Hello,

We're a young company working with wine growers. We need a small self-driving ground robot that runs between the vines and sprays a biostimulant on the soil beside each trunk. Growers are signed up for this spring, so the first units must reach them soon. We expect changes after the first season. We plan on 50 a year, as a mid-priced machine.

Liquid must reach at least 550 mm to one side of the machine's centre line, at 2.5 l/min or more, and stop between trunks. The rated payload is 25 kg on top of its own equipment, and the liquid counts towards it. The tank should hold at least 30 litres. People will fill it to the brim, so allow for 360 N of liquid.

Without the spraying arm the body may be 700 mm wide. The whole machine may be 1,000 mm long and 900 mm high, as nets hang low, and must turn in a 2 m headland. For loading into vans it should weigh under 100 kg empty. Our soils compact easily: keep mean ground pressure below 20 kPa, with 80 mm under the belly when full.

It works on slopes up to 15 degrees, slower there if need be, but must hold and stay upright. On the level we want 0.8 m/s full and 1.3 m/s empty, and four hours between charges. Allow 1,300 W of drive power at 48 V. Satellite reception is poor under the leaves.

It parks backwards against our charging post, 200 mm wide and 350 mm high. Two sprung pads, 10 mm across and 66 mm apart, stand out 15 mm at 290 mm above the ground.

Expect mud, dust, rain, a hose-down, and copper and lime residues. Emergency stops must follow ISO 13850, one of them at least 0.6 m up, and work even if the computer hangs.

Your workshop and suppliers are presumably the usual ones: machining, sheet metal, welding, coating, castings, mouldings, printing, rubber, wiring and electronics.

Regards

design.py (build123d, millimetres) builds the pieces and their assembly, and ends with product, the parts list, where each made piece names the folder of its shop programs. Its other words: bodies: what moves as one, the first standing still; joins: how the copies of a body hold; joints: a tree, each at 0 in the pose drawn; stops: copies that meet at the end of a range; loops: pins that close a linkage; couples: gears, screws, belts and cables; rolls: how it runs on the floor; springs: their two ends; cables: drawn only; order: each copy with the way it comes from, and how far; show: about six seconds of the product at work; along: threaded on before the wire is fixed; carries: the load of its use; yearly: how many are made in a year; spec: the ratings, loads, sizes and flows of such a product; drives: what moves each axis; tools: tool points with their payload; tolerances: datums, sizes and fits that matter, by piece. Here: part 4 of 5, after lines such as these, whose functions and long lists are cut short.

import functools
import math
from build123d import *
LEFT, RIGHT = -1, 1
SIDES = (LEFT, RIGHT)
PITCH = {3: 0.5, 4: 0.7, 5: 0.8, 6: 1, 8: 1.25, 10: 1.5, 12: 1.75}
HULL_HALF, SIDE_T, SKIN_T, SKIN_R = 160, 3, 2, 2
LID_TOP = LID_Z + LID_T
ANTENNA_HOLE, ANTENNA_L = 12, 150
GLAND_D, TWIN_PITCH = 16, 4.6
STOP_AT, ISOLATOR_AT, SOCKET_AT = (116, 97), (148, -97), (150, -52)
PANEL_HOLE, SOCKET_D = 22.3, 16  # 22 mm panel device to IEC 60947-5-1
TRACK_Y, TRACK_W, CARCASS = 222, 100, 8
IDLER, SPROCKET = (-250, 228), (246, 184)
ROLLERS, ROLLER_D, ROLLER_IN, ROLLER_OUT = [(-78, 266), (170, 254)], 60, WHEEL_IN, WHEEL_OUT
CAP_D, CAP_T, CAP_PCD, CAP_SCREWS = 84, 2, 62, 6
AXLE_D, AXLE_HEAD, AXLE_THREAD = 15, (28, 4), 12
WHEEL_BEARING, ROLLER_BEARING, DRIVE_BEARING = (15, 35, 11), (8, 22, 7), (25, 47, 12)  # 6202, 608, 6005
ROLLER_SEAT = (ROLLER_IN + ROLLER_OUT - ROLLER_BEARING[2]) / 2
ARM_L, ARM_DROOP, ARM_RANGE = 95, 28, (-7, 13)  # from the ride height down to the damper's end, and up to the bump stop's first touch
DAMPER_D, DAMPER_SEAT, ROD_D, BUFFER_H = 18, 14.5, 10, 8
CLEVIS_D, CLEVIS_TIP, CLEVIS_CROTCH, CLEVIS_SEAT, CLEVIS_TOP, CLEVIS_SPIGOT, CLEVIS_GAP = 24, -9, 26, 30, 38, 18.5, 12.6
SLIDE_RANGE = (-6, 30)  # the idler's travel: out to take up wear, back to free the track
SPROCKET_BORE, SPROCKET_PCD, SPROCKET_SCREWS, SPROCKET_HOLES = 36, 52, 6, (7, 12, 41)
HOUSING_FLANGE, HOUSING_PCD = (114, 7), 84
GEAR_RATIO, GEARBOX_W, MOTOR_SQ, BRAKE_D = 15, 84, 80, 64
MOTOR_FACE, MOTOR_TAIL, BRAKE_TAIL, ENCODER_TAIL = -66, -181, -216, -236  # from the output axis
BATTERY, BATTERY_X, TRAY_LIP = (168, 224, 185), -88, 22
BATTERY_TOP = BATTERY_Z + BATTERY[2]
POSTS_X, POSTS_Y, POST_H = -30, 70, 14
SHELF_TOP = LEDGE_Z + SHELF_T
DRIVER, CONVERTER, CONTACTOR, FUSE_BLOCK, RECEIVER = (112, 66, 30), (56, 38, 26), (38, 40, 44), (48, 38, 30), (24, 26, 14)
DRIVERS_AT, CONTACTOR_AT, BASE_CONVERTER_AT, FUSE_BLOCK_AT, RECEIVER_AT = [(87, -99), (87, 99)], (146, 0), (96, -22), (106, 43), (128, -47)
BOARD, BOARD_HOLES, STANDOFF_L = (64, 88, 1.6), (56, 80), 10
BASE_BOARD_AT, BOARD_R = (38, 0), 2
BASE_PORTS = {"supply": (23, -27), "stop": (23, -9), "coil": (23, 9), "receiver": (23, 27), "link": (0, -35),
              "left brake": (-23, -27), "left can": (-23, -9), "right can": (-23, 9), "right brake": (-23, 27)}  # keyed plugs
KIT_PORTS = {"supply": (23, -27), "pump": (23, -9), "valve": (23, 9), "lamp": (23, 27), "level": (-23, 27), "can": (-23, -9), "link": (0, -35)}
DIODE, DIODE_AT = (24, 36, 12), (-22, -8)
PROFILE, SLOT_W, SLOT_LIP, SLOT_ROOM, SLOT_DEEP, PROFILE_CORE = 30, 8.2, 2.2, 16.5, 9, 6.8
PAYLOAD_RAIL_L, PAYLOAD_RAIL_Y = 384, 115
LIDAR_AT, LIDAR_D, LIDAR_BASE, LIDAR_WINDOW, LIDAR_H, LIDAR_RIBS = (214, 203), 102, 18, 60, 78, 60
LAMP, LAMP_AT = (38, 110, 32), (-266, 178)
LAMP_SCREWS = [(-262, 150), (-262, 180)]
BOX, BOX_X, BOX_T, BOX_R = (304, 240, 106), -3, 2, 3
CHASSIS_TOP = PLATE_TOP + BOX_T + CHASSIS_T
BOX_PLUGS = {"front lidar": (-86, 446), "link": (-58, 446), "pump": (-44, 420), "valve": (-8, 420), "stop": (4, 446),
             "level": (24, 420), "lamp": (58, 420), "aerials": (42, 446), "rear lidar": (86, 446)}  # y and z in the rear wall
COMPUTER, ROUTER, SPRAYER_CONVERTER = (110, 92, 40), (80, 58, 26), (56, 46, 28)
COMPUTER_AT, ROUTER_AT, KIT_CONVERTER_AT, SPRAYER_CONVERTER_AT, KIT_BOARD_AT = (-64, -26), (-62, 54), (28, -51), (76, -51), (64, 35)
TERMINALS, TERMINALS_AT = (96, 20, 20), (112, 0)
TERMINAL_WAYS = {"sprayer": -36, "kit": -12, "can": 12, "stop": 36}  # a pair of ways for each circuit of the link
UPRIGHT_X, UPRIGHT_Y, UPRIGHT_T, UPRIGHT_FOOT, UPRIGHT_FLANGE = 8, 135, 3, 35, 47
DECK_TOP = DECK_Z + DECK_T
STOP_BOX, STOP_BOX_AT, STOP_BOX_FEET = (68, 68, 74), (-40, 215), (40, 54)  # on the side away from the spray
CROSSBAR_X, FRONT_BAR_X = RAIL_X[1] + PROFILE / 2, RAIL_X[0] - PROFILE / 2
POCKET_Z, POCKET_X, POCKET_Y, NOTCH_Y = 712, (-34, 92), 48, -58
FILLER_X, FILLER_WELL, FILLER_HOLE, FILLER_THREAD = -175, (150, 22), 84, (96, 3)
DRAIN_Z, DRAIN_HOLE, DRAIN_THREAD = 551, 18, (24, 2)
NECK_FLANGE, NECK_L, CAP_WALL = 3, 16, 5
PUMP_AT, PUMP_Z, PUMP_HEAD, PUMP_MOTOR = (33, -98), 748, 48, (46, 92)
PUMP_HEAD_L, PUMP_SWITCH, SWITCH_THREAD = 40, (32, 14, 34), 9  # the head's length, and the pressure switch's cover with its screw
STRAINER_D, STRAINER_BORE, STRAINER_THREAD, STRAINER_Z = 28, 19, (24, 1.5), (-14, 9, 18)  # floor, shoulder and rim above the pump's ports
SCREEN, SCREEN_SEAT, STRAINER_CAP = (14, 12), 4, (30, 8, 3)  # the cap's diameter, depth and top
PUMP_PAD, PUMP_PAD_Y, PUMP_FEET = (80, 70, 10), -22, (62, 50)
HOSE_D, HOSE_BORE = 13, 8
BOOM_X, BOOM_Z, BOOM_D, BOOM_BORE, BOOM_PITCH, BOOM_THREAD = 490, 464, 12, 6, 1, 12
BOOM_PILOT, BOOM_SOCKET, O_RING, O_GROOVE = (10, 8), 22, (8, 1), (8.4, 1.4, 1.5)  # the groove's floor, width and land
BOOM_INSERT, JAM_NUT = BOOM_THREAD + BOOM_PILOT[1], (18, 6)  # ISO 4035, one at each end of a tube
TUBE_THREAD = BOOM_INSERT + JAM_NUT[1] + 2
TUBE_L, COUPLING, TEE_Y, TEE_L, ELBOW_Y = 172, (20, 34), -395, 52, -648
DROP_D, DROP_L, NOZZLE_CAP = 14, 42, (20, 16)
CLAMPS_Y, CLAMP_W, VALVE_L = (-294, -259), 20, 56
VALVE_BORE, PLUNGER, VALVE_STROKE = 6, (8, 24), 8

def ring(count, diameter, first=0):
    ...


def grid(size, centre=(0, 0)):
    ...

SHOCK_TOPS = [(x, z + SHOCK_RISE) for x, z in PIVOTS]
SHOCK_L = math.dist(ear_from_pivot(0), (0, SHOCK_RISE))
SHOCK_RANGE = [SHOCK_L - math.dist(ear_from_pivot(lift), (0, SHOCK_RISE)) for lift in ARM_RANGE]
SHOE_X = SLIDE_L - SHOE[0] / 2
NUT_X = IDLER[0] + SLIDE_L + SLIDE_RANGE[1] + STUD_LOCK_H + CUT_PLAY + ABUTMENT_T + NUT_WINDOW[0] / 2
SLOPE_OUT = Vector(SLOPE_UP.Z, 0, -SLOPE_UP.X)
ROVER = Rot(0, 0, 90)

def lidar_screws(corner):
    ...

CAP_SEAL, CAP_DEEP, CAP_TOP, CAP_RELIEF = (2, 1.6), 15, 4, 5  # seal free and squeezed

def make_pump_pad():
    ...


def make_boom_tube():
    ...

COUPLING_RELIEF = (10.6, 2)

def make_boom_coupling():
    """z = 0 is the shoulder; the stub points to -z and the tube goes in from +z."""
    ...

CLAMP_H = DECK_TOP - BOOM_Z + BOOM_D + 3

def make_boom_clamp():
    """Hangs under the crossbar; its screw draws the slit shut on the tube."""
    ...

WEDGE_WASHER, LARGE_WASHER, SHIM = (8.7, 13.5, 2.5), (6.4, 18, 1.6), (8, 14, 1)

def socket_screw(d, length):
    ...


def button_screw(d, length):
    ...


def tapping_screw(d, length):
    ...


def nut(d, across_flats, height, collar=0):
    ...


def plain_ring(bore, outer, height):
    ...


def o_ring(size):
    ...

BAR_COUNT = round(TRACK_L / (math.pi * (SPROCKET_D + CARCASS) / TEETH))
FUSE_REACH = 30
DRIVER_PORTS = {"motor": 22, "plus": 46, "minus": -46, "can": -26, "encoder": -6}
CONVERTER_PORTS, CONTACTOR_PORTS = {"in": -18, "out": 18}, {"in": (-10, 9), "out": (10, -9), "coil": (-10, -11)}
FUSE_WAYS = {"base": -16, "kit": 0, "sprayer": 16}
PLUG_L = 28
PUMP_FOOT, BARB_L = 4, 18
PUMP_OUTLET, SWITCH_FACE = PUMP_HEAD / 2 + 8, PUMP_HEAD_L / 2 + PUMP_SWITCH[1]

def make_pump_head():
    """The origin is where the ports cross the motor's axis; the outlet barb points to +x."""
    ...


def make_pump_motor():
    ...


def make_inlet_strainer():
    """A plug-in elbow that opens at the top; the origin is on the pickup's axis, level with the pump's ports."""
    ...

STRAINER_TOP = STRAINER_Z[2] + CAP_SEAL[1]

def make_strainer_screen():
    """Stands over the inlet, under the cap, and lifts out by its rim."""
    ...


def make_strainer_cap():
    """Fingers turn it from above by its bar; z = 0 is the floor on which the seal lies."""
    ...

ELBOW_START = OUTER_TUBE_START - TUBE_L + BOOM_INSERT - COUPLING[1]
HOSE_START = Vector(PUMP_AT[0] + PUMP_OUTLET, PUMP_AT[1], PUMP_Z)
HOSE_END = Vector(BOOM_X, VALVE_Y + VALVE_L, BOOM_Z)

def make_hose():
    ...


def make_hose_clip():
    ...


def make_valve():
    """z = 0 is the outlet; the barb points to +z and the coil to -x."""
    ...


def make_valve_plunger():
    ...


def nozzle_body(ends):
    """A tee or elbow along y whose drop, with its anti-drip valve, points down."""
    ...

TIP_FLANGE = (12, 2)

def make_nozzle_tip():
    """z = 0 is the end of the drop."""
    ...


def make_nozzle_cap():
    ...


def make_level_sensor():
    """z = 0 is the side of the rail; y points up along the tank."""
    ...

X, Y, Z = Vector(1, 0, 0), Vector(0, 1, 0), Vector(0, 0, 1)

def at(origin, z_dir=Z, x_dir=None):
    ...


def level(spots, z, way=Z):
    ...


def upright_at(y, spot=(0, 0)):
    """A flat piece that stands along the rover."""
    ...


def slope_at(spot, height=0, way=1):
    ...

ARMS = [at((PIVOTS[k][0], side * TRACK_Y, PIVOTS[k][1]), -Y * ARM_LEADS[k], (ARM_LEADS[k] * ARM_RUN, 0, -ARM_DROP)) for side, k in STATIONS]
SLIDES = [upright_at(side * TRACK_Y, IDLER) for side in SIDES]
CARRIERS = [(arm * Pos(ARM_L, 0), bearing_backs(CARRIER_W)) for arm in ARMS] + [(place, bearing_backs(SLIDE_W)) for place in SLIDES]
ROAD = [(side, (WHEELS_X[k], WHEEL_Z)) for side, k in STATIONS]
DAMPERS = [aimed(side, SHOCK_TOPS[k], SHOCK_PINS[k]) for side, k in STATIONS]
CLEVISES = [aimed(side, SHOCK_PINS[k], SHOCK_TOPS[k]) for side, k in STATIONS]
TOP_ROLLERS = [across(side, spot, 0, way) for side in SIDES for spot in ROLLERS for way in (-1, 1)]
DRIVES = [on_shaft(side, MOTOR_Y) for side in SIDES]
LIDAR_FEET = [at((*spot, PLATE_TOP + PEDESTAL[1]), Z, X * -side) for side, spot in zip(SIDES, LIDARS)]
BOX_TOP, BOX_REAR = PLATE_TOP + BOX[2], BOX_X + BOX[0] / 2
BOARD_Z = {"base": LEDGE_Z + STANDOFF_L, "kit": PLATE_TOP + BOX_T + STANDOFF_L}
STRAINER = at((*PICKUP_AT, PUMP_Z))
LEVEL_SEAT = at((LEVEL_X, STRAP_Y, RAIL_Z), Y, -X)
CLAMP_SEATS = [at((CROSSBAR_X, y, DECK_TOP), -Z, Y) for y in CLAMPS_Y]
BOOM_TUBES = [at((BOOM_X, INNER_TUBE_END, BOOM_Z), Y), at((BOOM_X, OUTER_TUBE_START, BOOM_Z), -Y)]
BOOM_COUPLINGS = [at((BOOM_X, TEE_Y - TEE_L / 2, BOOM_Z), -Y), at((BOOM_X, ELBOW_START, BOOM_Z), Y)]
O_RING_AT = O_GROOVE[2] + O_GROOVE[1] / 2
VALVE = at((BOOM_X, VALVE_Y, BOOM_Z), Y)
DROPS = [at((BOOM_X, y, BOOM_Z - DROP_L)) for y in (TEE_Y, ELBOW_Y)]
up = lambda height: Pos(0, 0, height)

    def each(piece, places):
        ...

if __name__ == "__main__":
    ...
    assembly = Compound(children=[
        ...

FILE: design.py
        ROVER * Pos(PUMP_AT[0], PUMP_PAD_Y, POCKET_Z) * make_pump_pad(),  # Pump pad-1
        ROVER * Pos(*PUMP_AT, PUMP_Z) * make_pump_head(),  # Pump head-1
        ROVER * Pos(*PUMP_AT, PUMP_Z) * make_pump_motor(),  # Pump motor-1
        ROVER * at((PUMP_AT[0], PUMP_AT[1] - SWITCH_FACE, PUMP_Z), -Y) * button_screw(3, 6),  # Switch screw-1
        ROVER * STRAINER * make_inlet_strainer(),  # Inlet strainer-1
        ROVER * STRAINER * make_strainer_screen(),  # Strainer screen-1
        ROVER * STRAINER * up(STRAINER_TOP - sum(CAP_SEAL) / 2) * plain_ring(STRAINER_BORE, STRAINER_THREAD[0] - 1, CAP_SEAL[0]),  # Strainer seal-1
        ROVER * STRAINER * up(STRAINER_TOP) * make_strainer_cap(),  # Strainer cap-1
        *each(tapping_screw(4.2, 13), level(grid(PUMP_FEET, (PUMP_AT[0], PUMP_PAD_Y)), POCKET_Z + PUMP_PAD[2] + PUMP_FOOT)),  # Pump screw
        ROVER * make_hose(),  # Hose-1
        *each(make_hose_clip(), [at(HOSE_START + X * 5, X), at(HOSE_END + Y * 5, Y)]),  # Hose clip
        ROVER * LEVEL_SEAT * make_level_sensor(),  # Level sensor-1
        *each(make_boom_clamp(), level([(CROSSBAR_X, y) for y in CLAMPS_Y], DECK_TOP)),  # Boom clamp
        *each(plain_ring(*LARGE_WASHER), [seat * up(CLAMP_H) for seat in CLAMP_SEATS]),  # Clamp washer
        *each(socket_screw(6, 50), [seat * up(CLAMP_H + LARGE_WASHER[2]) for seat in CLAMP_SEATS]),  # Clamp screw
        ROVER * VALVE * make_valve(),  # Valve-1
        ROVER * VALVE * make_valve_plunger(),  # Valve plunger-1
        *each(make_boom_tube(), BOOM_TUBES),  # Boom tube
        *each(make_boom_coupling(), BOOM_COUPLINGS),  # Boom coupling
        *each(nut(BOOM_D, *JAM_NUT), [tube * up(z) for tube in BOOM_TUBES for z in (BOOM_INSERT, TUBE_L - BOOM_INSERT - JAM_NUT[1])]),  # Jam nut
        *each(o_ring(O_RING), [tube * up(z) for tube in BOOM_TUBES for z in (O_RING_AT, TUBE_L - O_RING_AT)] + [place * up(O_RING_AT - BOOM_INSERT) for place in BOOM_COUPLINGS]),  # O-ring
        ROVER * Pos(BOOM_X, TEE_Y, BOOM_Z) * nozzle_body((-TEE_L / 2, TEE_L / 2)),  # Nozzle tee-1
        ROVER * Pos(BOOM_X, ELBOW_Y, BOOM_Z) * nozzle_body((ELBOW_START - ELBOW_Y,)),  # Nozzle elbow-1
        *each(make_nozzle_tip(), DROPS),  # Nozzle tip
        *each(make_nozzle_cap(), DROPS),  # Nozzle cap
    ])


# What each piece is
def made(name, material, finish, **more):
    return name, {"folder": name.lower().replace(" ", "_"), "material": material, "finish": finish, **more}


def standard(name, size):
    return name, {"bought": size} if size.startswith("ORING") else {"bought": size, "finish": "stainless steel"}


def bought(name, what, material, finish, grams, *threads, **more):
    return name, {"bought": what, "material": material, "finish": finish, "grams": grams, **({"threads": list(threads)} if threads else {}), **more}


def thread(male, d, pitch, start, end):
    return {"male": male, "d": d, "pitch": pitch, "from": list(start), "to": list(end)}


def axial(male, d, pitch, z0, z1, spot=(0, 0)):
    return thread(male, d, pitch, (*spot, z0), (*spot, z1))


STEEL, SHEET_ALU, ALU, PROFILE_ALU, STAINLESS = "mild steel S235", "aluminium 5052-H32", "aluminium 6061-T6", "aluminium 6063-T6", "stainless steel 303"
WETTED = "stainless steel 316"  # copper and lime sprays would pit aluminium
WHITE, BLACK, PLASTIC, GREY = "#e6e8ea paint", "black paint", "black plastic", "#c2c4c2 paint"
# Both brakes together give 423 N at the tracks, 1.1 times the pull of the filled rover (124 kg) on 18 degrees.
# Filled, it would tip over its front wheels when slope and braking add up to 0.42 g. So the base controller reads the slope from its accelerometer and
#   limits what computer and transmitter ask: on the level, a ramp of 0.25 g and 1 m/s (1.5 m/s once the level switch is dry, or without the kit);
#   ramp and speed fall evenly to a fifth of that on 18 degrees. Filled and on firm ground, the brakes alone (470 N with the gearboxes' losses) keep its tail down, too.
#   How far they pitch it on soft soil, or empty, has still to be worked out and tested.
GEAR_MOTOR = "brushless gear motor 48 V 650 W 3000 rpm with winding thermistor, 80 mm flange, right-angle hollow-shaft gearbox 15:1, spring brake 12 V 8 W 1 N m, 1024-line encoder"
LIDAR = "16-channel lidar 102 x 78 mm, its head spun by a brushless motor at 600 rpm, Ethernet, 12 V 9 W"
PUMP = "diaphragm pump 12 V 42 W, 3.5 l/min at 3 bar, with adjustable bypass regulator set to 3 bar and 4 bar pressure switch"
STRAINER_UNIT = "plug-in inlet strainer elbow 12 mm with O-rings, screw cap and lift-out 50-mesh screen"
DAMPER = "oil damper for a coil-over spring, 25 mm stroke, eye 12, rod M8"
STOP = "latching mushroom emergency stop switch for a 22 mm hole, 2 NC, IP67"
DECK_STOP = "emergency stop station 68 x 68, 40 mm latching mushroom switch, 2 NC, IP67"
ISOLATOR = "battery isolator switch 48 V 100 A, 22 mm panel hole"
SPRAY_VALVE = "water valve 2/2 with spring-return solenoid actuator, 12 V 5 W, M12 x 1 and 8 mm barb"
LASHING = "endless ratchet lashing strap 25 mm"
WORK_LAMP = "LED work lamp 12 V 12 W, IP67"
SEAL_M6 = "bonded seal M6, 6.7 x 11 x 1, nitrile, 400 bar"
BOOM_ENDS = [axial(True, BOOM_D, BOOM_PITCH, tip + way * BOOM_PILOT[1], tip + way * TUBE_THREAD) for tip, way in ((0, 1), (TUBE_L, -1))]

DROP_THREAD = axial(True, DROP_D, 1, -DROP_L, 12 - DROP_L)


def socket_thread(y):
    return thread(False, BOOM_D, BOOM_PITCH, (0, y, 0), (0, y - math.copysign(BOOM_THREAD + 1, y), 0))


def neck_thread(size):
    return [axial(True, *size, NECK_FLANGE + NECK_L, NECK_FLANGE + 5)]


PIECES = dict([
    *(made(name, STEEL, WHITE) for name in ("Hull side", "Hull front", "Hull rear", "Top frame", "Lid boss", "Beam boss", "Ledge", "Battery tray", "Bearer")),
    made("Lid", SHEET_ALU, BLACK), made("Rear panel", SHEET_ALU, BLACK), made("Battery strap", SHEET_ALU, "aluminium"), made("Dock bracket", STEEL, BLACK),
    *(made(name, "foam", "black rubber") for name in ("Lid gasket", "Battery pad", "Enclosure gasket")),
    *(made(name, SHEET_ALU, "aluminium") for name in ("Shelf", "Chassis", "Strap stop", "Long strap stop")),
    *(made(name, PROFILE_ALU, "aluminium") for name in ("Payload rail", "Tank rail", "Front crossbar", "Rear crossbar")),
    made("Base controller", "FR4", "green"), made("Sprayer board", "FR4", "green"),
    made("Dock block", "PA12", "#b4b6b8 plastic"), made("Dock contact", "phosphor bronze", "nickel"), made("Contact post", "brass C360", "nickel"),
    *(made(name, ALU, BLACK) for name in ("Bearing housing", "Sprocket", "Swing arm", "Idler slide", "Clevis", "Cover pillar", "Lidar pedestal")),
    *(made(name, ALU, "aluminium") for name in ("Beam spacer", "Bearing spacer", "Axle spacer", "Idler spacer", "Long hub", "Short hub", "Idler hub", "Tank peg")),
    made("Drive shaft", "steel C45", "blackened steel"), made("Sprocket hub", "steel C45", "zinc steel"),
    *(made(name, STAINLESS, "stainless steel") for name in ("Pivot sleeve", "Roller spacer", "Road axle", "Idler axle", "End washer", "Cover keeper")),
    made("Beam plate", ALU, "#5c5e60 paint"), made("Abutment", STEEL, "zinc steel"),
    made("Spring", "spring steel", BLACK), made("Middle spring", "spring steel", BLACK), made("Left shoe", "PA12", PLASTIC), made("Right shoe", "PA12", PLASTIC),
    *(made(name, "acetal (POM)", PLASTIC) for name in ("Top roller", "Wheel", "Capped wheel")), made("Wheel cap", SHEET_ALU, BLACK),
    made("Left cover", SHEET_ALU, WHITE), made("Right cover", SHEET_ALU, WHITE),
    *(made(f"{side} {end} fender", "PA12", PLASTIC) for side in ("Left", "Right") for end in ("front", "rear")),
    *(made(name, SHEET_ALU, BLACK) for name in ("Sensor plate", "Upright", "Deck")),
    *(made(f"Enclosure {part}", SHEET_ALU, GREY) for part in ("floor", "front", "rear", "rim", "lid")), made("Rim boss", ALU, GREY),
    *(made(name, "HDPE", "#f2f1ec plastic") for name in ("Tank", "Pickup boss", "Dip tube", "Pump pad")),
    made("Filler neck", "HDPE", "#f2f1ec plastic", threads=neck_thread(FILLER_THREAD)), made("Drain neck", "HDPE", "#f2f1ec plastic", threads=neck_thread(DRAIN_THREAD)),
    made("Filler cap", "acetal (POM)", PLASTIC, threads=[axial(False, *FILLER_THREAD, -CAP_DEEP, -CAP_RELIEF)]),
    made("Drain cap", "acetal (POM)", PLASTIC, threads=[axial(False, *DRAIN_THREAD, -CAP_DEEP, -CAP_RELIEF)]),
    made("Filler seal", "rubber EPDM", "black rubber"), made("Drain seal", "rubber EPDM", "black rubber"),
    made("Boom tube", WETTED, BLACK, threads=BOOM_ENDS), made("Boom clamp", "PA12", PLASTIC), made("Stop riser", "PA12", PLASTIC),
    made("Boom coupling", WETTED, BLACK, threads=[axial(True, BOOM_D, BOOM_PITCH, -BOOM_THREAD, -COUPLING_RELIEF[1]), axial(False, BOOM_D, BOOM_PITCH, COUPLING[1], COUPLING[1] - BOOM_THREAD - 1)]),

    *(standard(name, size) for size, names in {
        "ISO7380 M3x6": ["Board screw", "Switch screw"], "ISO7380 M4x8": ["Module screw"], "ISO7380 M4x10": ["Lamp screw"], "ISO7380 M4x16": ["Contact screw"], "ISO7380 M4x25": ["Cap screw"],
        "ISO7380 M5x8": ["Shelf screw"], "ISO7380 M5x10": ["Deck screw", "Enclosure screw", "Panel screw"], "ISO7380 M5x12": ["Lid screw"], "ISO7380 M5x16": ["Foot screw", "Keeper screw"],
        "ISO7380 M6x10": ["Stop screw"], "ISO7380 M6x12": ["Pillar screw", "Cover screw", "Strap screw", "Post screw", "Rail screw"],
        "ISO7380 M8x20": ["Core screw", "Peg screw"], "ISO4762 M4x20": ["Lidar screw"], "ISO4762 M4x40": ["Stop box screw"], "ISO4762 M6x25": ["Sprocket screw"],
        "ISO4762 M6x50": ["Clamp screw"], "ISO4762 M8x20": ["Shaft screw"], "ISO4762 M8x55": ["Beam bolt"], "ISO4762 M8x90": ["Roller bolt"],
        "ISO4762 M10x65": ["Mount bolt"], "ROD M10x80": ["Tension stud"], "TAPPING 3.5x9.5": ["Fender screw", "Cheek screw"], "TAPPING 4.2x13": ["Dock screw", "Pump screw"],
        "ISO7040 M5": ["Stud nut", "Foot nut"], "ISO7040 M8": ["Beam nut"], "ISO7040 M12": ["Idler nut"], "ISO7040 M10": ["Thrust nut"], "ISO4035 M10": ["Stud lock nut"],
        "ISO7089 M10": ["Mount washer"], "ISO7089 M12": ["Axle washer"],
        "CLINCH M4": ["Shelf nut"], "CLINCH M5": ["Clinch nut"], "STANDOFF M3x10": ["Standoff"], "STUD M5x16": ["Stud"], "ORING 8x1": ["O-ring"], "ORING 98x3": ["Housing O-ring"]}.items() for name in names),
    ("Jam nut", {"bought": "ISO4035 M12x1", "finish": "black stainless steel"}),
    # The bearings have a lip seal on each side against mud, and C3 clearance, since both rings are pressed.
    *(bought(f"{use} bearing {part}", f"sealed deep-groove ball bearing {code}-2RS C3, {size[0]} x {size[1]} x {size[2]}", "bearing steel 100Cr6", "bright steel", grams)
      for use, code, size, masses in (("Roller", 608, ROLLER_BEARING, (4, 8)), ("Wheel", 6202, WHEEL_BEARING, (15, 30)), ("Drive", 6005, DRIVE_BEARING, (28, 52)))
      for part, grams in zip(("inner", "outer"), masses)),
    *(bought(name, f"flanged button head screw ISO 7380-2 M6 x {length}, A2", "stainless steel", "stainless steel", grams, axial(True, 6, PITCH[6], 0, -length))
      for name, length, grams in (("Housing screw", 25, 7), ("Lid rail screw", 12, 4.5))),
    bought("Bonded seal ring", SEAL_M6, "zinc steel", "zinc steel", 0.32), bought("Bonded seal lip", SEAL_M6, "rubber", "black rubber", 0.023),
    bought("Lock washer", "pair of wedge-locking washers M8, 8.7 x 13.5 x 2.5", "steel", "zinc steel", 1.5),
    bought("Clamp washer", "large or penny washer ISO7093 M6, 18 x 1.6, zinc steel", "mild steel", "zinc steel", 2.79),
    bought("Tie washer", "large or penny washer ISO7093 M8, 24 x 2, zinc steel", "mild steel", "zinc steel", 6.23),
    bought("Idler washer", "plain washer M12, series L, NF E 25-514, 13 x 27 x 2.5, A2", "stainless steel", "stainless steel", 8.7),
    bought("Contact washer", "spring lock washer M4, DIN 127 B, 4.1 x 7.6 x 0.9, A2", "stainless steel", "stainless steel", 0.2),
    bought("Dock lug", "angled ring terminal M4 for 2.5 mm2, tinned", "copper", "tin", 2),
    bought("Clevis pin", "clevis pin ISO2341 B 8 x 30, 2 mm cross hole, zinc-plated", "free-cutting steel", "zinc steel", 15.27),
    bought("Pin washer", "shim ring 8 x 14 x 1, steel, DIN 988", "mild steel", "bright steel", 0.8),
    bought("Split pin", "opened split pin ISO1234 2 x 16, in 8 mm pin, zinc-plated steel", "mild steel", "zinc steel", 0.416, flexible=True),
    bought("Axle nut", "low nylon-insert nut DIN 985 M12, A2", "stainless steel", "stainless steel", 17, axial(False, AXLE_THREAD, PITCH[AXLE_THREAD], 0, 12)),
    bought("Wheel circlip", "bore circlip DIN 472 35 x 1.5, groove 37 x 1.6", "spring steel", "blackened steel", 3.3),
    bought("Drive circlip", "bore circlip DIN 472 47 x 1.75, groove 49.5 x 1.85", "spring steel", "blackened steel", 6.5),
    bought("Shaft seal", "rotary shaft seal 25 x 40 x 7, type A, nbr", "rubber", "black rubber", 12),
    bought("Key", "parallel key DIN6885 A 6 x 6 x 28, steel C45", "steel C45", "bright steel", 7.5),
    bought("Pivot bush", "flanged plain bush 12 x 14 x 12, flange 20, plastic", "pa6", "dark grey plastic", 1),
    bought("Ear bush", "wrapped plain bush 8 x 10 x 12, PTFE-lined", "bronze", "bronze", 2.5),
    bought("Slot nut", "T-slot nut with spring ball for 30 mm profile, slot 8, M6, steel", "mild steel", "zinc steel", 8, axial(False, 6, 1, -0.7, -8)),
    bought("End cap", "push-in end cap for 30 x 30 slotted profile", "tpe", PLASTIC, 3),
    bought("Dock gland", "cable gland M16 x 1.5 with an insert for two 3.5 mm leads, nylon, IP68", "pa6", PLASTIC, 7, axial(True, GLAND_D, 1.5, 0, -8)),
    bought("Panel nut", "panel locknut M16 x 1.5", "pa6", PLASTIC, 1.3, axial(False, GLAND_D, 1.5, 0, 5)),
    bought("Antenna nut", "panel locknut M12 x 1", "brass", "nickel", 3, axial(False, ANTENNA_HOLE, 1, 0, 4)),
    bought("Grommet", "rubber grommet 20 x 15 x 3", "rubber", "black rubber", 2), bought("Motor grommet", "rubber grommet 25 x 20 x 3", "rubber", "black rubber", 3),
    bought("Plate grommet", "push-in rubber grommet 12 x 7 x 4", "rubber", "black rubber", 1),
    bought("Track", f"corded rubber track belt {TRACK_W} x 32 x {BAR_COUNT}, chevron tread", "rubber", "black rubber", 2500),
    bought("Edge trim", "edge clip band for 2 mm sheet, push-on EPDM from the roll", "rubber", "#c8303a plastic", 50),
    bought("Damper", DAMPER, "aluminium", BLACK, 70), bought("Damper rod", DAMPER, "steel", "chrome", 40, axial(True, 8, 1.25, SHOCK_L - CLEVIS_TOP + 10, SHOCK_L - CLEVIS_TOP)),
    bought("Bump stop", "damper bump stop 10 x 18 x 8", "rubber", "black rubber", 2),
    bought("Gearbox", GEAR_MOTOR, "aluminium", "aluminium", 1500, *(axial(False, 6, 1, GEARBOX_W / 2, GEARBOX_W / 2 - 17, spot) for spot in ring(4, HOUSING_PCD, 45))),
    bought("Gearbox output", GEAR_MOTOR, "steel", "bright steel", 800), bought("Motor stator", GEAR_MOTOR, "aluminium", BLACK, 1500),
    bought("Motor rotor", GEAR_MOTOR, "steel", "bright steel", 700), bought("Motor brake", GEAR_MOTOR, "steel", "zinc steel", 450), bought("Motor encoder", GEAR_MOTOR, "pa6", PLASTIC, 90),
    bought("Battery", "lithium battery pack 48 V 30 Ah with BMS protection, thermistor and a fused, reverse-blocking charge port", "abs", "#24467c plastic", 8200,
           *(axial(False, 6, 1, BATTERY[2] + 4, BATTERY[2] - 10, (POSTS_X - BATTERY_X, side * POSTS_Y)) for side in SIDES)),
    bought("Main fuse", "battery terminal fuse 58 V 60 A", "copper", "red plastic", 45), bought("Negative bus", "battery terminal bus bar 100 A, 4 ways", "copper", PLASTIC, 60),
    bought("Fuse block", "blade fuse block 58 V, 3 separate ways, with 5 A fuses", "pa6", PLASTIC, 45),
    bought("Dock diode", "potted ideal-diode module 60 V 20 A", "abs", PLASTIC, 25),
    bought("Terminal strip", "screw terminal strip, 8 ways, 300 V 20 A", "pa6", "grey plastic", 45),
    bought("Motor driver", "brushless servo driver 48 V 20 A, 40 A peak, CAN, encoder and thermistor inputs, derates when hot", "aluminium", BLACK, 300),
    bought("Contactor", "DC contactor 48 V 100 A with precharge, coil 12 V 4 W", "pa6", PLASTIC, 160),
    bought("Converter", "fused DC-DC converter 48 V to 12 V 6 A", "aluminium", "aluminium", 110),
    bought("Sprayer converter", "fused DC-DC converter 48 V to 12 V 20 A", "aluminium", "aluminium", 160), bought("Receiver", "radio control receiver 2.4 GHz, 5 V", "abs", PLASTIC, 12),
    bought("Stop button", STOP, "pa6", "red plastic", 28, axial(True, 22, 1.5, 0, -13)), bought("Stop contacts", STOP, "pa6", "grey plastic", 32, axial(False, 22, 1.5, -SKIN_T, -13)),
    bought("Deck stop button", DECK_STOP, "pa6", "red plastic", 28, axial(True, 22, 1.5, 0, -13)),
    bought("Stop box", DECK_STOP, "pc", "yellow plastic", 130, axial(False, 22, 1.5, STOP_BOX[2], STOP_BOX[2] - 13), *(axial(False, 4, 0.7, 0, 9, spot) for spot in grid(STOP_BOX_FEET))),
    bought("Isolator knob", ISOLATOR, "pa6", PLASTIC, 25, axial(True, 22, 1.5, 0, -13)), bought("Isolator body", ISOLATOR, "pa6", PLASTIC, 90, axial(False, 22, 1.5, -SKIN_T, -13)),
    bought("Charge socket", "capped panel socket M16, 2 poles, 60 V 15 A", "pa6", PLASTIC, 18, axial(True, SOCKET_D, 1.5, 0, -12)),
    *(bought(name, f"sealed circular connector M16 with keyed plug, {ways}, IP67", "pa6", PLASTIC, 30, axial(True, SOCKET_D, 1.5, 0, -12))
      for name, ways in (("Link plug", "8 ways, 60 V 5 A"), ("Aerial plug", "3 coaxial ways"), ("Kit plug", "with the insert for its cable, 60 V 5 A"))),
    bought("Antenna", "panel-mount blade antenna, Wi-Fi and LTE, M12", "abs", PLASTIC, 30, axial(True, ANTENNA_HOLE, 1, 0, -9)),
    bought("Lidar base", LIDAR, "aluminium", "#d4d6d6 paint", 380, *(axial(False, 4, 0.7, 0, 10, spot) for spot in lidar_screws((0, 0)))),
    bought("Lidar window", LIDAR, "pc", "#17606e plastic", 50), bought("Lidar cap", LIDAR, "aluminium", "#d4d6d6 paint", 220), bought("Lidar rotor", LIDAR, "aluminium", BLACK, 390),
    bought("Lamp", WORK_LAMP, "aluminium", BLACK, 180, *(axial(False, 4, 0.7, 0, -9, (x - LAMP_AT[0], y - LAMP_AT[1])) for x, y in LAMP_SCREWS)),
    bought("Lamp reflector", WORK_LAMP, "pc", "chrome", 10),
    bought("Computer", "fanless navigation computer 12 V 25 W with inertial unit and CAN", "aluminium", BLACK, 650),
    bought("Router", "Wi-Fi and LTE router with 4-port powered Ethernet switch, 12 V 6 W", "aluminium", "aluminium", 170),
    bought("Front strap", LASHING, "fabric", "#1c1c1e fabric", 35), bought("Rear strap", LASHING, "fabric", "#1c1c1e fabric", 32),
    bought("Ratchet", LASHING, "steel", BLACK, 170),
    bought("Pump head", PUMP, "pp", PLASTIC, 140, thread(False, 3, PITCH[3], (0, -SWITCH_FACE, 0), (0, SWITCH_THREAD - SWITCH_FACE, 0))),
    bought("Pump motor", PUMP, "steel", "zinc steel", 460),
    bought("Inlet strainer", STRAINER_UNIT, "pp", "#6e3a38 plastic", 15, axial(True, *STRAINER_THREAD, STRAINER_Z[2], STRAINER_Z[1])),
    bought("Strainer cap", STRAINER_UNIT, "pp", "#6e3a38 plastic", 5, axial(False, *STRAINER_THREAD, -STRAINER_CAP[1], 0)),
    bought("Strainer screen", STRAINER_UNIT, "pp", "blue plastic", 2), bought("Strainer seal", STRAINER_UNIT, "rubber EPDM", "black rubber", 0.3),
    bought("Hose", "braided silicone hose 8 x 13, 10 bar", "silicone", "#dfe3e2 plastic", 75, tube=HOSE_D), bought("Hose clip", "worm-drive hose clip 8 to 16 mm", "stainless steel", "stainless steel", 5),
    bought("Level sensor", "capacitive through-wall level switch 12 V", "abs", PLASTIC, 60),
    bought("Valve", SPRAY_VALVE, "pa6", PLASTIC, 100, axial(False, BOOM_D, BOOM_PITCH, 0, BOOM_THREAD + 1)), bought("Valve plunger", SPRAY_VALVE, "stainless steel", "stainless steel", 9),
    bought("Nozzle tee", "nozzle body tee M12 x 1 with anti-drip valve", "pa6-gf30", PLASTIC, 12, socket_thread(-TEE_L / 2), socket_thread(TEE_L / 2), DROP_THREAD),
    bought("Nozzle elbow", "nozzle body elbow M12 x 1 with anti-drip valve", "pa6-gf30", PLASTIC, 10, socket_thread(ELBOW_START - ELBOW_Y), DROP_THREAD),
    bought("Nozzle tip", "cone spray tip 04, 1.6 l/min at 3 bar", "acetal", "#d8352a plastic", 1),
    bought("Nozzle cap", "nozzle cap M14 x 1", "pp", PLASTIC, 3, axial(False, DROP_D, 1, NOZZLE_CAP[1] - 5, -TIP_FLANGE[1])),
])


def some(name, count, lot=0):
    """The names of so many copies, in their lot-th group."""
    return [f"{name}-{lot * count + k + 1}" for k in range(count)]


def one(name, index=0):
    return f"{name}-{index + 1}"


def faced(point):
    """A point or direction of the rover's frame, as the rover stands."""
    return (ROVER * Pos(point)).position


def put(copies, way=None, travel=400, **more):
    step = {"put": [copies] if isinstance(copies, str) else list(copies), **more}
    return step if way is None else {**step, "from": faced(way), "travel": travel}


def led(copies, *path):
    """A step with several straight moves, from the place outward."""
    return put(copies, path=[faced(move) for move in path])


def group(name, *steps):
    return {"group": name, "steps": list(steps)}


def hinge(name, on, place, **more):
    return {"name": name, "type": "hinge", "on": on, "moves": name, "at": faced(place.position), "axis": faced(place.z_axis.direction), **more}


def slide(name, on, place, travel, **more):
    return {**hinge(name, on, place, **more), "type": "slide", "range": list(travel)}


def bearing(name, index):
    return [one(f"{name} bearing inner", index), one(f"{name} bearing outer", index)]


bodies, joins, joints, stops, loops, couples, springs, drives, order = {"hull": []}, [], [], [], [], [], [], [], []


def join(how, first, *others):
    joins.extend([first, other, how] for other in others)


# Machine screws that have no nylon-insert nut or locking washer go in with medium threadlocker; the tension studs, the damper rods and
# the boom's threads with the strong grade. Panel devices and glands seat on the gaskets that are sold with them
# The hull is MIG-welded in a jig, and coated with its studs and threads masked.
for n in range(2):
    join("weld", one("Hull side", n), "Hull front-1", "Hull rear-1", "Top frame-1", one("Ledge", n), *some("Beam boss", 3, n))
join("weld", "Hull front-1", "Hull rear-1", "Top frame-1", "Battery tray-1", *some("Bearer", 2))
join("weld", "Hull rear-1", "Top frame-1", *some("Lid boss", 4, 3))
join("weld", "Top frame-1", *some("Lid boss", 12))
join("press", "Hull rear-1", *some("Stud", 2))
order += [put("Hull front-1"), group("rear", put("Hull rear-1"), put(some("Stud", 2), -SLOPE_OUT, 30), put(some("Lid boss", 4, 3), SLOPE_OUT, 30)),
          put("@rear", X), put("Battery tray-1", Z, 150), put(some("Bearer", 2), Z, 150)]
for n, side in enumerate(SIDES):
    order += [group(f"side {n}", put(one("Hull side", n)), put(one("Ledge", n), Y * -side, 60), put(some("Beam boss", 3, n), Y * side, 60)), put(f"@side {n}", Y * side, 100)]
order += [group("top frame", put("Top frame-1"), put(some("Lid boss", 12), Z, 30)), put("@top frame", Z, 50)]


def from_inside(copies, depth=20):
    """Off the rear slope, forward and up through the hatch."""
    return led(copies, SLOPE_OUT * -depth, X * -190, Z * 300)


order += [put(["Stop button-1", "Isolator knob-1", "Charge socket-1", "Link plug-1", "Aerial plug-1", *some("Antenna", 4), "Dock gland-1"], SLOPE_OUT, 200)]
order += [led(some("Antenna nut", 2, n), SLOPE_OUT * -15, Y * -side * 30, X * -190, Z * 300) for n, side in enumerate(SIDES)]
order += [from_inside(some("Panel nut", 4)), led(["Stop contacts-1", "Isolator body-1"], SLOPE_OUT * -20, X * -120, Z * 150),
          put("Rear panel-1", SLOPE_OUT, 60), put(some("Panel screw", 4), SLOPE_OUT, 60)]


def bonded_seals(first, way):
    return [put([one("Bonded seal ring", first + k), one("Bonded seal lip", first + k)], way, 80) for k in range(4)]


def wheel_set(name, carrier, index, out, outer):
    """Two bearings in their carrier with a spacer between them, and the live axle with a wheel at each end."""
    rings, clips, road = [bearing("Wheel", 2 * index + k) for k in range(2)], some("Wheel circlip", 2, index), index < 6
    axle_name, spacer, hub, washer, axle_nut = (one(piece, index % 6) for piece in (
        ("Road axle", "Axle spacer", "Long hub", "Axle washer", "Axle nut") if road else ("Idler axle", "Idler spacer", "Idler hub", "Idler washer", "Idler nut")))
    inner_wheel, cap = (hub, one("Wheel", index)), [one("Wheel cap", index), *some("Cap screw", CAP_SCREWS, index)] if road else []
    bodies[name] = [axle_name, spacer, *(inner for inner, _ in rings), *inner_wheel, *outer, washer, axle_nut, *cap]
    join("press", carrier, *(race for _, race in rings))
    join("press", axle_name, *(inner for inner, _ in rings))
    join("snap", carrier, *clips)
    mouth = CARRIERS[index][0].z_axis.direction
    seating = [put(clips[0], -mouth, 60), put(clips[1], mouth, 60), put(rings[0], -mouth, 60), put(spacer, mouth, 60), put(rings[1], mouth, 60)]

    def pressed(hub, wheel, way):
        join("press", hub, wheel)
        return [group(wheel, put(hub), put(wheel, way, 60)), put(f"@{wheel}", way, 100)]

    wheels = [*pressed(*inner_wheel, -out), put(axle_name, -out, 180), *([put(outer[0], out, 100)] if road else pressed(*outer, out)), put(washer, out, 80), put(axle_nut, out, 80)]
    wheels += [put(outer[1], out, 80), put(cap[0], out, 80), put(cap[1:], out, 80)] if road else []
    return [race for _, race in rings] + clips, seating, wheels


for n, (side, hand) in enumerate(zip(SIDES, ("left", "right"))):
    out, track, sprocket = Y * side, one("Track", n), f"{hand} sprocket"
    axle_at = lambda spot: upright_at(side * TRACK_Y, spot)

    def on_track_with(name, wheel):
        couples.append({"follows": name, "drive": sprocket, "between": [wheel, one("Sprocket", n)], "belt": track})

    # Drive
    rings, keys, shaft = [bearing("Drive", 2 * n + k) for k in range(2)], some("Key", 2, n), one("Drive shaft", n)
    shaft_end = [one(name, n) for name in ("End washer", "Lock washer", "Shaft screw")]
    bodies[sprocket] = [one(name, n) for name in ("Drive shaft", "Gearbox output", "Sprocket hub", "Sprocket")] + shaft_end + keys + [inner for inner, _ in rings] + some("Sprocket screw", SPROCKET_SCREWS, n)
    bodies[f"{hand} rotor"] = [one("Motor rotor", n)]
    joints += [hinge(sprocket, "hull", axle_at(SPROCKET)), hinge(f"{hand} rotor", "hull", at(DRIVES[n].position + X * MOTOR_TAIL, X))]
    couples.append({"follows": f"{hand} rotor", "drive": sprocket, "ratio": GEAR_RATIO * side, "between": [one("Motor rotor", n), one("Gearbox output", n)], "unit": True})
    drives.append({"joint": sprocket, "by": [one("Motor stator", n), one("Motor rotor", n)], "rated": 28, "peak": 70, "speed": 1200, "brake": True})
    join("press", shaft, *keys, *(inner for inner, _ in rings))
    join("press", one("Bearing housing", n), one("Shaft seal", n), *(race for _, race in rings))
    join("snap", one("Bearing housing", n), one("Drive circlip", n))
    order += [  # the housing goes in first, so that the gear motor hangs on the shaft until it is screwed on
        group(f"{hand} bearing unit", put(one("Bearing housing", n)),
              group(f"{hand} shaft", put(shaft), put(rings[0], -out, 100), put(one("Bearing spacer", n), out, 100), put(rings[1], out, 100)), put(f"@{hand} shaft", -out, 120),
              put(one("Drive circlip", n), -out, 100), put(one("Shaft seal", n), out, 80), put(keys, X, 80), put(one("Housing O-ring", n), -out, 100)),
        put(f"@{hand} bearing unit", out, 150),
        led([one(name, n) for name in ("Gearbox", "Gearbox output", "Motor stator", "Motor rotor", "Motor brake", "Motor encoder")], out * -85, X * -120, Z * 250),
        *bonded_seals(4 * n, out), put(some("Housing screw", 4, n), out, 120),
        group(f"{hand} drive wheel", put(one("Sprocket hub", n)), put(one("Sprocket", n), out, 60), put(some("Sprocket screw", SPROCKET_SCREWS, n), out, 60)),
        put(f"@{hand} drive wheel", out, 80), *(put(copy, out, 60) for copy in shaft_end)]

    # Idler: it stands fast against the track's pull either way, and the sprung front and rear arms keep about 420 N in the track.
    # A spanner turns the trapped nut, whose nylon insert locks it on the stud. Right back, the track has 40 mm of slack; its bars need 30 to pass the idler.
    slider, shoes, tension_stud, stud_lock = one("Idler slide", n), [one("Left shoe", n), one("Right shoe", n)], one("Tension stud", n), one("Stud lock nut", n)
    races, seating, idler_wheels = wheel_set(f"{hand} idler", slider, 6 + n, out, (one("Idler hub", 2 + n), one("Wheel", 8 + n)))
    bodies[f"{hand} slide"], bodies[f"{hand} tensioner"] = [slider, *shoes, tension_stud, stud_lock, *races], [one("Thrust nut", n)]
    joints += [slide(f"{hand} slide", "hull", at(SLIDES[n].position + X * SHOE_X, X), SLIDE_RANGE), hinge(f"{hand} idler", f"{hand} slide", axle_at(IDLER)),
               hinge(f"{hand} tensioner", "hull", at((NUT_X, side * TRACK_Y, IDLER[1]), X), range=[-360 * end / PITCH[10] for end in SLIDE_RANGE[::-1]])]
    couples.append({"follows": f"{hand} slide", "drive": f"{hand} tensioner", "ratio": -PITCH[10] / 360, "between": [tension_stud, one("Thrust nut", n)]})
    stops += [{"joint": f"{hand} slide", "at": end, "between": [shoes[0], one("Beam plate", 1 + n)]} for end in SLIDE_RANGE]
    on_track_with(f"{hand} idler", one("Wheel", 8 + n))

    # Top rollers
    rollers = []
    for k in range(4):
        i, way = 4 * n + k, out * (1 if k % 2 else -1)
        name, (inner, race) = f"{hand} roller {k + 1}", bearing("Roller", i)
        bodies[name] = [one("Top roller", i), race]
        joints.append(hinge(name, "hull", upright_at((TOP_ROLLERS[i] * up(ROLLER_SEAT)).position.Y, ROLLERS[k // 2])))
        on_track_with(name, one("Top roller", i))
        join("snap", one("Top roller", i), race)
        rollers.append([group(name, put(one("Top roller", i)), put([inner, race], way, 40)), put(f"@{name}", -out, 100)])

    # The beam is built on its outer plate, bolts first, so that every sleeve and roller goes on to a bolt.
    inner_plate, outer_plate = some("Beam plate", 2, n)
    beam = [put(outer_plate), put(some("Cover pillar", 2, n), out, 20), put(some("Pillar screw", 2, n), -out, 40), put(one("Tie washer", n), out, 60), put(some("Beam bolt", 7, n), out, 120)]
    for k in range(2):
        beam += [group(f"{hand} roller bolt {k + 1}", put(one("Roller bolt", 2 * n + k)), *rollers[2 * k + 1], put(one("Roller spacer", 4 * n + 2 * k + 1), -out, 100)), put(f"@{hand} roller bolt {k + 1}", out, 120)]
    beam += [put(some("Pivot sleeve", 9, n) + some("Beam spacer", 3, n), -out, 100),
             group(f"{hand} tensioner", put(slider), *seating, put(shoes[0], -Y, 20), put(shoes[1], Y, 20),
                   *(put(copy, X, 100) for copy in (tension_stud, stud_lock, one("Abutment", 2 * n), one("Thrust nut", n), one("Abutment", 2 * n + 1)))),
             put(f"@{hand} tensioner", -out, 100)]

    # Sprung road wheels, drawn at their ride height. The bump stop squeezes solid before a wheel reaches the beam's bolts or an arm the sprocket.
    road_wheels = []
    for k, place in enumerate(("front", "middle", "rear")):
        i, name = 3 * n + k, f"{hand} {place}"
        arm, bushes, along = one("Swing arm", i), some("Pivot bush", 2, i), DAMPERS[i].z_axis.direction
        spring = one("Middle spring", n) if place == "middle" else one("Spring", 2 * n + k // 2)
        races, seating, steps = wheel_set(f"{name} wheels", arm, i, out, (one("Short hub", i), one("Capped wheel", i)))
        road_wheels += steps
        bodies[f"{name} arm"], bodies[f"{name} damper"] = [arm, *bushes, one("Ear bush", i), *races], [one("Damper", i)]
        bodies[f"{name} rod"] = [one(piece, i) for piece in ("Damper rod", "Bump stop", "Clevis", "Clevis pin", "Pin washer", "Split pin")]
        joints += [hinge(f"{name} arm", "hull", ARMS[i], range=list(ARM_RANGE), holds_by="load"), hinge(f"{name} wheels", f"{name} arm", axle_at(ROAD[i][1])),
                   hinge(f"{name} damper", "hull", axle_at(SHOCK_TOPS[k])), slide(f"{name} rod", f"{name} damper", CLEVISES[i], SHOCK_RANGE)]
        loops.append({"between": [f"{name} rod", f"{name} arm"], "at": faced(CLEVISES[i].position), "axis": faced(Y)})
        stops += [{"joint": f"{name} arm", "at": end, "between": [one(piece, i), one("Damper", i)]} for end, piece in zip(ARM_RANGE, ("Damper rod", "Bump stop"))]
        springs.append({"copy": spring, "from": [f"{name} damper", (ROVER * DAMPERS[i] * up(DAMPER_SEAT)).position], "to": [f"{name} rod", (ROVER * CLEVISES[i] * up(CLEVIS_SEAT)).position]})
        on_track_with(f"{name} wheels", one("Capped wheel", i))
        join("press", arm, *bushes, one("Ear bush", i))
        join("press", one("Damper rod", i), one("Bump stop", i))
        beam += [group(f"{name} leg", put(arm), *seating, put(bushes[0], -out, 40), put([bushes[1], one("Ear bush", i)], out, 40),
                       group(f"{name} strut", put([one("Damper", i), one("Damper rod", i)]), put(one("Bump stop", i), along, 60), put(spring, along, 100), put(one("Clevis", i), along, 60)),
                       put(f"@{name} strut", -along, 80), put(one("Clevis pin", i), out, 50), put(one("Pin washer", i), -out, 30), put(one("Split pin", i), Z, 20)),
                 put(f"@{name} leg", -out, 100)]
    beam += [put(inner_plate, -out, 100), put(some("Roller spacer", 4, n)[::2], -out, 60), *rollers[0], *rollers[2], put(some("Beam nut", 9, n), -out, 60), *idler_wheels, *road_wheels]
    order += [group(f"{hand} beam", *beam), put(f"@{hand} beam", out, 150), put(some("Mount washer", 3, n), out, 80), put(some("Mount bolt", 3, n), out, 140),
              put(track, in_place="wound")]  # the endless track is levered over the wheels while the idler is drawn back

# Electrics of the base, lid and covers
join("press", "Shelf-1", *some("Standoff", 4), *some("Shelf nut", 10))
join("snap", "Shelf-1", *some("Grommet", 4), *some("Motor grommet", 2))
join("glue", "Battery strap-1", "Battery pad-1")  # self-adhesive foam
join("glue", "Shelf-1", "Receiver-1")  # foam tape
join("glue", "Battery-1", "Dock diode-1")  # foam tape
order += [
    group("dock", put("Dock block-1"), put(some("Dock contact", 2), X, 40), *(put(some(name, 2), -X, 60) for name in ("Contact post", "Dock lug", "Contact washer", "Contact screw")),
          put("Dock bracket-1", -Z, 80), put(some("Dock screw", 2), -Z, 40)),
    put("@dock", SLOPE_OUT, 200), put(some("Stud nut", 2), SLOPE_OUT, 200),
    group("shelf", put("Shelf-1"), put(some("Standoff", 4) + some("Shelf nut", 10), -Z, 30), put(some("Grommet", 4) + some("Motor grommet", 2), Z, 30),
          put([*some("Motor driver", 2), "Contactor-1", "Converter-1", "Fuse block-1", "Receiver-1", "Base controller-1"], Z, 80), put(some("Module screw", 10) + some("Board screw", 4), Z, 80)),
    put("@shelf", Z, 150), put(some("Shelf screw", 4), Z, 150), put("Battery-1", Z, 300),
    group("hold-down", put("Battery strap-1"), put("Battery pad-1", -Z, 220)), led("@hold-down", Z * 300), put(some("Strap screw", 4), Z, 300),
    put(["Main fuse-1", "Negative bus-1", "Dock diode-1"], Z, 100), put(some("Post screw", 2), Z, 100), put("Lid gasket-1", Z, 40),
    group("lid", put("Lid-1"), *(step for n in range(2) for step in (
        group(f"payload rail {n}", put(one("Payload rail", n)), *(put([one("Slot nut", 2 * n + k), one("Slot nut", 4 + 2 * n + k)], X * way, 120) for k, way in enumerate((-1, 1)))),
        put(f"@payload rail {n}", Z, 40))), *bonded_seals(8, -Z), put(some("Lid rail screw", 4), -Z, 40)),
    put("@lid", Z, 40), put(some("Lid screw", 4) + some("Cover keeper", 8), Z, 60), put(some("Keeper screw", 8), Z, 60)]
for n, (side, hand) in enumerate(zip(SIDES, ("Left", "Right"))):
    join("clamp", f"{hand} cover-1", one("Edge trim", n))
    # The trim is pushed on to the cover's edge from the roll
    order += [group(f"{hand} cover", put(f"{hand} cover-1"), put(f"{hand} front fender-1", -X, 80), put(f"{hand} rear fender-1", X, 200),
                    put(some("Fender screw", 4, n), Z, 40), put(some("Cheek screw", 2, n), Y * side, 40), put(one("Edge trim", n), in_place="threaded")),
              put(f"@{hand} cover", Y * side, 200), put(some("Cover screw", 2, n), Y * side, 40)]

# Navigation kit
for n, hand in enumerate(("front", "rear")):
    bodies[f"{hand} lidar"] = [one("Lidar rotor", n)]
    joints.append(hinge(f"{hand} lidar", "hull", LIDAR_FEET[n] * up(LIDAR_BASE)))
    drives.append({"joint": f"{hand} lidar", "by": [one("Lidar base", n), one("Lidar rotor", n)], "rated": 0.02, "peak": 0.05, "speed": 3600})
    join("press", one("Upright", n), *some("Clinch nut", 4, n))
join("press", "Chassis-1", *some("Standoff", 4, 1))
join("snap", "Sensor plate-1", "Plate grommet-1")

# The enclosure is TIG-welded all round, so that its sealed plugs and its lid are the only ways in.
chassis_studs, box_studs = some("Stud", 10)[2:6], some("Stud", 10)[6:]
join("press", "Enclosure floor-1", *chassis_studs, *box_studs)
join("weld", "Enclosure front-1", "Enclosure floor-1", "Enclosure rear-1", "Enclosure rim-1")
join("weld", "Enclosure rear-1", "Enclosure floor-1", "Enclosure rim-1")
join("weld", "Enclosure rim-1", *some("Rim boss", 8))
order += [
    group("kit", put("Sensor plate-1"), put("Plate grommet-1", Z, 20), put(some("Lidar pedestal", 2), Z, 30),
          *(put([one(f"Lidar {part}", n) for part in ("base", "window", "cap", "rotor")], Z, 30) for n in range(2)), put(some("Lidar screw", 8), -Z, 40),
          put(["Lamp-1", "Lamp reflector-1"], -Z, 30), put(some("Lamp screw", 2), Z, 120),
          group("enclosure", put("Enclosure floor-1"), put(chassis_studs, -Z, 30), put(box_studs, Z, 30), put("Enclosure front-1", Z, 30), put("Enclosure rear-1", Z, 120),
                group("rim", put("Enclosure rim-1"), put(some("Rim boss", 8), Z, 30)), put("@rim", Z, 30),
                put(some("Kit plug", 9), X, 40), led(some("Panel nut", 4, 1), X * -40, Y * 20, Z * 80), led(some("Panel nut", 13)[8:], X * -40, Y * -20, Z * 80)),
          put("@enclosure", Z, 120), put(some("Stud nut", 10)[6:], -Z, 40),
          group("chassis", put("Chassis-1"), put(some("Standoff", 4, 1), -Z, 30), put(["Computer-1", "Router-1", "Converter-2", "Sprayer converter-1", "Terminal strip-1", "Sprayer board-1"], Z, 60),
                put(some("Module screw", 10, 1) + some("Board screw", 4, 1), Z, 60)),
          put("@chassis", Z, 140), put(some("Stud nut", 10)[2:6], Z, 140), put("Enclosure gasket-1", Z, 30), put("Enclosure lid-1", Z, 30), put(some("Enclosure screw", 8), Z, 30),
          *(step for n in range(2) for step in (group(f"upright {n}", put(one("Upright", n)), put(some("Clinch nut", 4, n), -Z, 60)), put(f"@upright {n}", Z, 140))),
          put(some("Foot screw", 6), Z, 140), put(some("Foot nut", 6), -Z, 40)),
    put("@kit", Z, 100), put(some("Rail screw", 4), Z, 140)]

# Sprayer: the tank's fittings are spin-welded, the pump pad by hot air.
bodies["valve"] = ["Valve plunger-1"]
joints.append(slide("valve", "hull", at((VALVE * up(VALVE_L / 2)).position, X), (0, VALVE_STROKE)))
drives.append({"joint": "valve", "by": ["Valve-1", "Valve plunger-1"], "rated": 8, "peak": 15, "speed": 400})
join("weld", "Tank-1", "Filler neck-1", "Drain neck-1", "Pickup boss-1", "Pump pad-1")
join("weld", "Pickup boss-1", "Dip tube-1")  # socket fusion
join("press", "Inlet strainer-1", "Pump head-1", "Pickup boss-1")  # it plugs into both on its own O-rings, and the pump's screws keep it there
join("press", "Hose-1", "Pump head-1", "Valve-1")
join("clamp", "Hose-1", *some("Hose clip", 2))
join("clamp", "Boom tube-1", *some("Boom clamp", 2))
join("press", "Front crossbar-1", *some("End cap", 2))
join("press", "Rear crossbar-1", *some("End cap", 2, 1))
for strap in ("Front strap-1", "Rear strap-1"):
    join("tie", strap, "Tank-1", "Deck-1")
order += [
    group("deck", put("Deck-1"),
          *(step for n in range(2) for step in (
              group(f"tank rail {n}", put(one("Tank rail", n)), *([put("Slot nut-21", X, 400)] if n else []),
                    put(some("Slot nut", 2, 4 + n), X, 800), put(some("Slot nut", 4, 3 + n)[2:], X, 400), put(some("Slot nut", 4, 3 + n)[:2], -X, 200)),
              put(f"@tank rail {n}", Z, 40))),
          put(some("Rail screw", 4, 1), -Z, 40), put("Tank peg-1", Z, 40), put("Peg screw-1", -Z, 40),
          put(some("Core screw", 2), -X, 40), put(some("Core screw", 2, 1), X, 40), put("Front crossbar-1", Y, 450),
          group("rear crossbar", put("Rear crossbar-1"), put(["Slot nut-22", "Slot nut-23"], -Y, 100)), put("@rear crossbar", -Y, 620),
          put(["End cap-1", "End cap-3"], -Y, 200), put(["End cap-2", "End cap-4"], Y, 200),
          *(put(some(name, count, n), Y * side, 150) for name, count in (("Strap stop", 2), ("Long strap stop", 2), ("Stop screw", 4)) for n, side in enumerate(SIDES)),
          put("Stop riser-1", Z, 40), put(["Stop box-1", "Deck stop button-1"], Z, 40), put(some("Stop box screw", 4), -Z, 80)),

    put("@deck", Z, 60), put(some("Deck screw", 8), Z, 60),
    group("tank", put("Tank-1"), put("Filler neck-1", Z, 60), put("Drain neck-1", X, 30), put("Pump pad-1", Z, 100),
          group("pickup", put("Pickup boss-1"), put("Dip tube-1", -Z, 30)), put("@pickup", Z, 280),
          put("Filler seal-1", Z, 30), put("Filler cap-1", Z, 40), put("Drain seal-1", X, 20), put("Drain cap-1", X, 40),
          group("pump", put(["Pump head-1", "Pump motor-1"]), put("Switch screw-1", -Y, 20), put("Inlet strainer-1", -X, 40)), put("@pump", Z, 90), put(some("Pump screw", 4), Z, 90),
          *(put(f"Strainer {part}-1", Z, 60) for part in ("screen", "seal", "cap"))),
    put("@tank", Z, 60), put("Level sensor-1", Y, 140), put("Stop screw-9", Y, 140),
    group("boom", put("Boom tube-1"), put("Boom clamp-2", Y, 60), put("Boom clamp-1", -Y, 120), put("Jam nut-1", -Y, 30), put("Jam nut-2", Y, 30), put("O-ring-1", -Y, 10), put("O-ring-2", Y, 10),
          put(["Valve-1", "Valve plunger-1"], Y, 40), put("Nozzle tee-1", -Y, 40),
          group("inner coupling", put("Boom coupling-1"), put("O-ring-5", Y, 10)), put("@inner coupling", -Y, 40),
          group("outer tube", put("Boom tube-2"), put("Jam nut-3", Y, 30), put("Jam nut-4", -Y, 30), put("O-ring-3", Y, 10), put("O-ring-4", -Y, 10)), put("@outer tube", -Y, 40),
          group("outer coupling", put("Boom coupling-2"), put("O-ring-6", -Y, 10)), put("@outer coupling", -Y, 40),
          put("Nozzle elbow-1", -Y, 40), put(some("Nozzle tip", 2), -Z, 20), put(some("Nozzle cap", 2), -Z, 30)),
    put("@boom", X, 100), put(some("Clamp washer", 2), -Z, 80), put(some("Clamp screw", 2), -Z, 80),
    # The hose is laid by hand from barb to barb, and the straps are drawn tight by their ratchets
    put("Hose-1", in_place="threaded"), put(some("Hose clip", 2), along="Hose-1"), put(["Front strap-1", "Rear strap-1"], in_place="tied"), put(some("Ratchet", 2), Y, 150)]


def lead(d, colour, *points):
    """A cable along straight runs, bent at each corner to a little over three diameters."""
    points = [Vector(p) for p in points]
    ways = [(b - a).normalized() for a, b in zip(points, points[1:])]
    through = [(points[0], ways[0])]
    for corner, before, after in zip(points[1:], ways, ways[1:]):
        back = 3.3 * d * math.tan(math.radians(before.get_angle(after)) / 2)
        through += [(corner - before * back, before), (corner + after * back, after)]
    return {"d": d, "finish": f"{colour} rubber", "through": [["hull", faced(p), faced(way)] for p, way in through + [(points[-1], ways[-1])]]}


def arch(d, colour, start, end, z):
    """From one upright terminal over to another."""
    return lead(d, colour, start, (start[0], start[1], z), (end[0], end[1], z), end)


def dropped(end, z):
    """The last corner and the end of a cable that comes down on a terminal."""
    return (end[0], end[1], z), end


def base_port(name):
    return BASE_BOARD_AT[0] + BASE_PORTS[name][0], BASE_BOARD_AT[1] + BASE_PORTS[name][1], BOARD_Z["base"] + BOARD[2]


def kit_port(name):
    return KIT_BOARD_AT[0] + KIT_PORTS[name][0], KIT_BOARD_AT[1] + KIT_PORTS[name][1], BOARD_Z["kit"] + BOARD[2]


def driver_port(side, name):
    return DRIVERS_AT[side > 0][0] + DRIVER_PORTS[name], DRIVERS_AT[side > 0][1], SHELF_TOP + DRIVER[2]


def contactor_port(name):
    return CONTACTOR_AT[0] - CONTACTOR_PORTS[name][1], CONTACTOR_AT[1] + CONTACTOR_PORTS[name][0], SHELF_TOP + CONTACTOR[2]


def fuse_port(way, end):
    return FUSE_BLOCK_AT[0] + FUSE_WAYS[way], FUSE_BLOCK_AT[1] + {"in": -11, "out": 11}[end], SHELF_TOP + FUSE_BLOCK[2]


def converter_port(index, name, x=0):
    (cx, cy), z = ((BASE_CONVERTER_AT, SHELF_TOP + CONVERTER[2]), (KIT_CONVERTER_AT, CHASSIS_TOP + CONVERTER[2]), (SPRAYER_CONVERTER_AT, CHASSIS_TOP + SPRAYER_CONVERTER[2]))[index]
    return cx + x, cy + CONVERTER_PORTS[name], z


def receiver_port(x):
    return RECEIVER_AT[0] + x, RECEIVER_AT[1], SHELF_TOP + RECEIVER[2]


def computer_port(x):
    return COMPUTER_AT[0] + x, COMPUTER_AT[1], CHASSIS_TOP + COMPUTER[2]


def router_port(x, y):
    return ROUTER_AT[0] + x, ROUTER_AT[1] + y, CHASSIS_TOP + ROUTER[2]


def bus_port(way):
    return POSTS_X + 10, POSTS_Y - FUSE_REACH - 20 + 11 * way, BATTERY_TOP + 11


def panel(spot, height, y=0):
    return slope_at(spot, height).position + Y * y


def kit_plug(name, reach):
    """On the axis of one of the enclosure's plugs, so far behind its wall."""
    return BOX_REAR + reach, *BOX_PLUGS[name]


def plugged(name, reach):
    """The last corner and the end of a cable outside the enclosure."""
    return kit_plug(name, reach), kit_plug(name, PLUG_L)


def inward(name, x, y=0, z=0):
    """The start and the first corner of a cable inside the enclosure."""
    return [Vector(kit_plug(name, reach)) + Vector(0, y, z) for reach in (-12, x - BOX_REAR)]


def terminal(way, end):
    return TERMINALS_AT[0] + {"in": 5, "out": -5}[end], TERMINALS_AT[1] + TERMINAL_WAYS[way], CHASSIS_TOP + TERMINALS[2]


def diode_port(y, x=0):
    return DIODE_AT[0] + DIODE[0] / 2 + x, y, BATTERY_TOP + 7


def lidar_plug(index, reach=0):
    return (LIDAR_FEET[index] * Pos(0, LIDAR_D / 2 + 14 + reach, LIDAR_BASE / 2)).position


# Rails: battery 48 V, 60 A fuse -> isolator -> contactor -> both drivers (10 mm2 to the contactor, 6 mm2 and 40 A peak to each driver).
#   5 A fuse ahead of the contactor -> Converter-1, 12 V 6 A: base controller with its accelerometer, receiver, contactor coil and both brakes (0.7 A each).
#   5 A fuse ahead of the contactor -> link -> terminal strip -> Converter-2, 12 V 6 A: computer, router and, through the router, both lidars.
#   5 A fuse behind the contactor -> link -> terminal strip -> Sprayer converter-1, 12 V 20 A: sprayer board with pump (3.5 A), valve (0.4 A), lamp (1 A) and level switch.
#   The pump would take 14 A at standstill; the board pulses it up to speed in 0.3 s and holds it to 6 A by a shunt and its amplifier, and its logic lies behind a diode of its own.
# Each motor goes to its driver by three cores of 4 mm2 and a 40 A plug; its thermistor shares the encoder's cable, and the driver derates on it.
# Each brake and the contactor's coil have an output of the base controller. The stop buttons on hull and deck lie in series in the feed of
#   those outputs, through two ways of the link, so either closes the brakes and drops the contactor, which stops the pump too and lets the valve spring shut.
# On each board, only sockets with the same pin-out take the same plug.
# CAN joins drivers, base controller, sprayer board and computer; each of the two boards ends it with 120 ohm.
# The charge socket and the dock feed the battery's charge port, the dock through a diode of its own, so that neither the battery nor a charger
#   in the socket reaches the bare contacts. One antenna is the receiver's and three are the router's.
# Every cable of the kit and the sprayer is plugged to the enclosure from outside. A cable holds all the cores between its ends
BATTERY_REAR, GAP_Y = BATTERY_X + BATTERY[0] / 2, (BOX[1] / 2 + UPRIGHT_Y - UPRIGHT_T) / 2
SLOT_Y, SLOT_Z = PAYLOAD_RAIL_Y + PROFILE / 3, LID_TOP + PROFILE / 2  # the lamp's cable lies in the rail's slot
cables = [
    lead(6, "red", (POSTS_X + 10, FUSE_REACH - POSTS_Y, BATTERY_TOP + 11), (5, -40, 290), (60, -70, 319), (140, -112, 319), (186, -108, 272), panel(ISOLATOR_AT, -40, -11)),
    lead(6, "red", panel(ISOLATOR_AT, -40, 11), (186, -84, 272), (176, -48, 308), *dropped(contactor_port("in"), 308)),
    arch(5, "red", contactor_port("out"), driver_port(RIGHT, "plus"), 309), arch(5, "red", contactor_port("out"), driver_port(LEFT, "plus"), 300),
    lead(5, "black", bus_port(0), (0, 20, 290), *dropped(driver_port(LEFT, "minus"), 304)), lead(5, "black", bus_port(3), (0, 53, 290), *dropped(driver_port(RIGHT, "minus"), 296)),
    arch(3, "red", contactor_port("in"), fuse_port("base", "in"), 291), arch(3, "red", contactor_port("in"), fuse_port("kit", "in"), 296), arch(3, "red", contactor_port("out"), fuse_port("sprayer", "in"), 291),
    arch(3, "red", fuse_port("base", "out"), converter_port(0, "in", 5), 280), lead(3, "black", bus_port(1), (10, 31, 290), *dropped(converter_port(0, "in", -5), 297)),
    arch(4, "black", converter_port(0, "out"), base_port("supply"), 277), arch(3, "black", base_port("coil"), contactor_port("coil"), 315),
    arch(3, "black", base_port("receiver"), receiver_port(-6), 272),
    lead(4, "black", base_port("stop"), (61, -9, 284), (120, 30, 284), (182, 34, 284), (198, 95, 280), panel((STOP_AT[0] + 10, STOP_AT[1]), -38)),
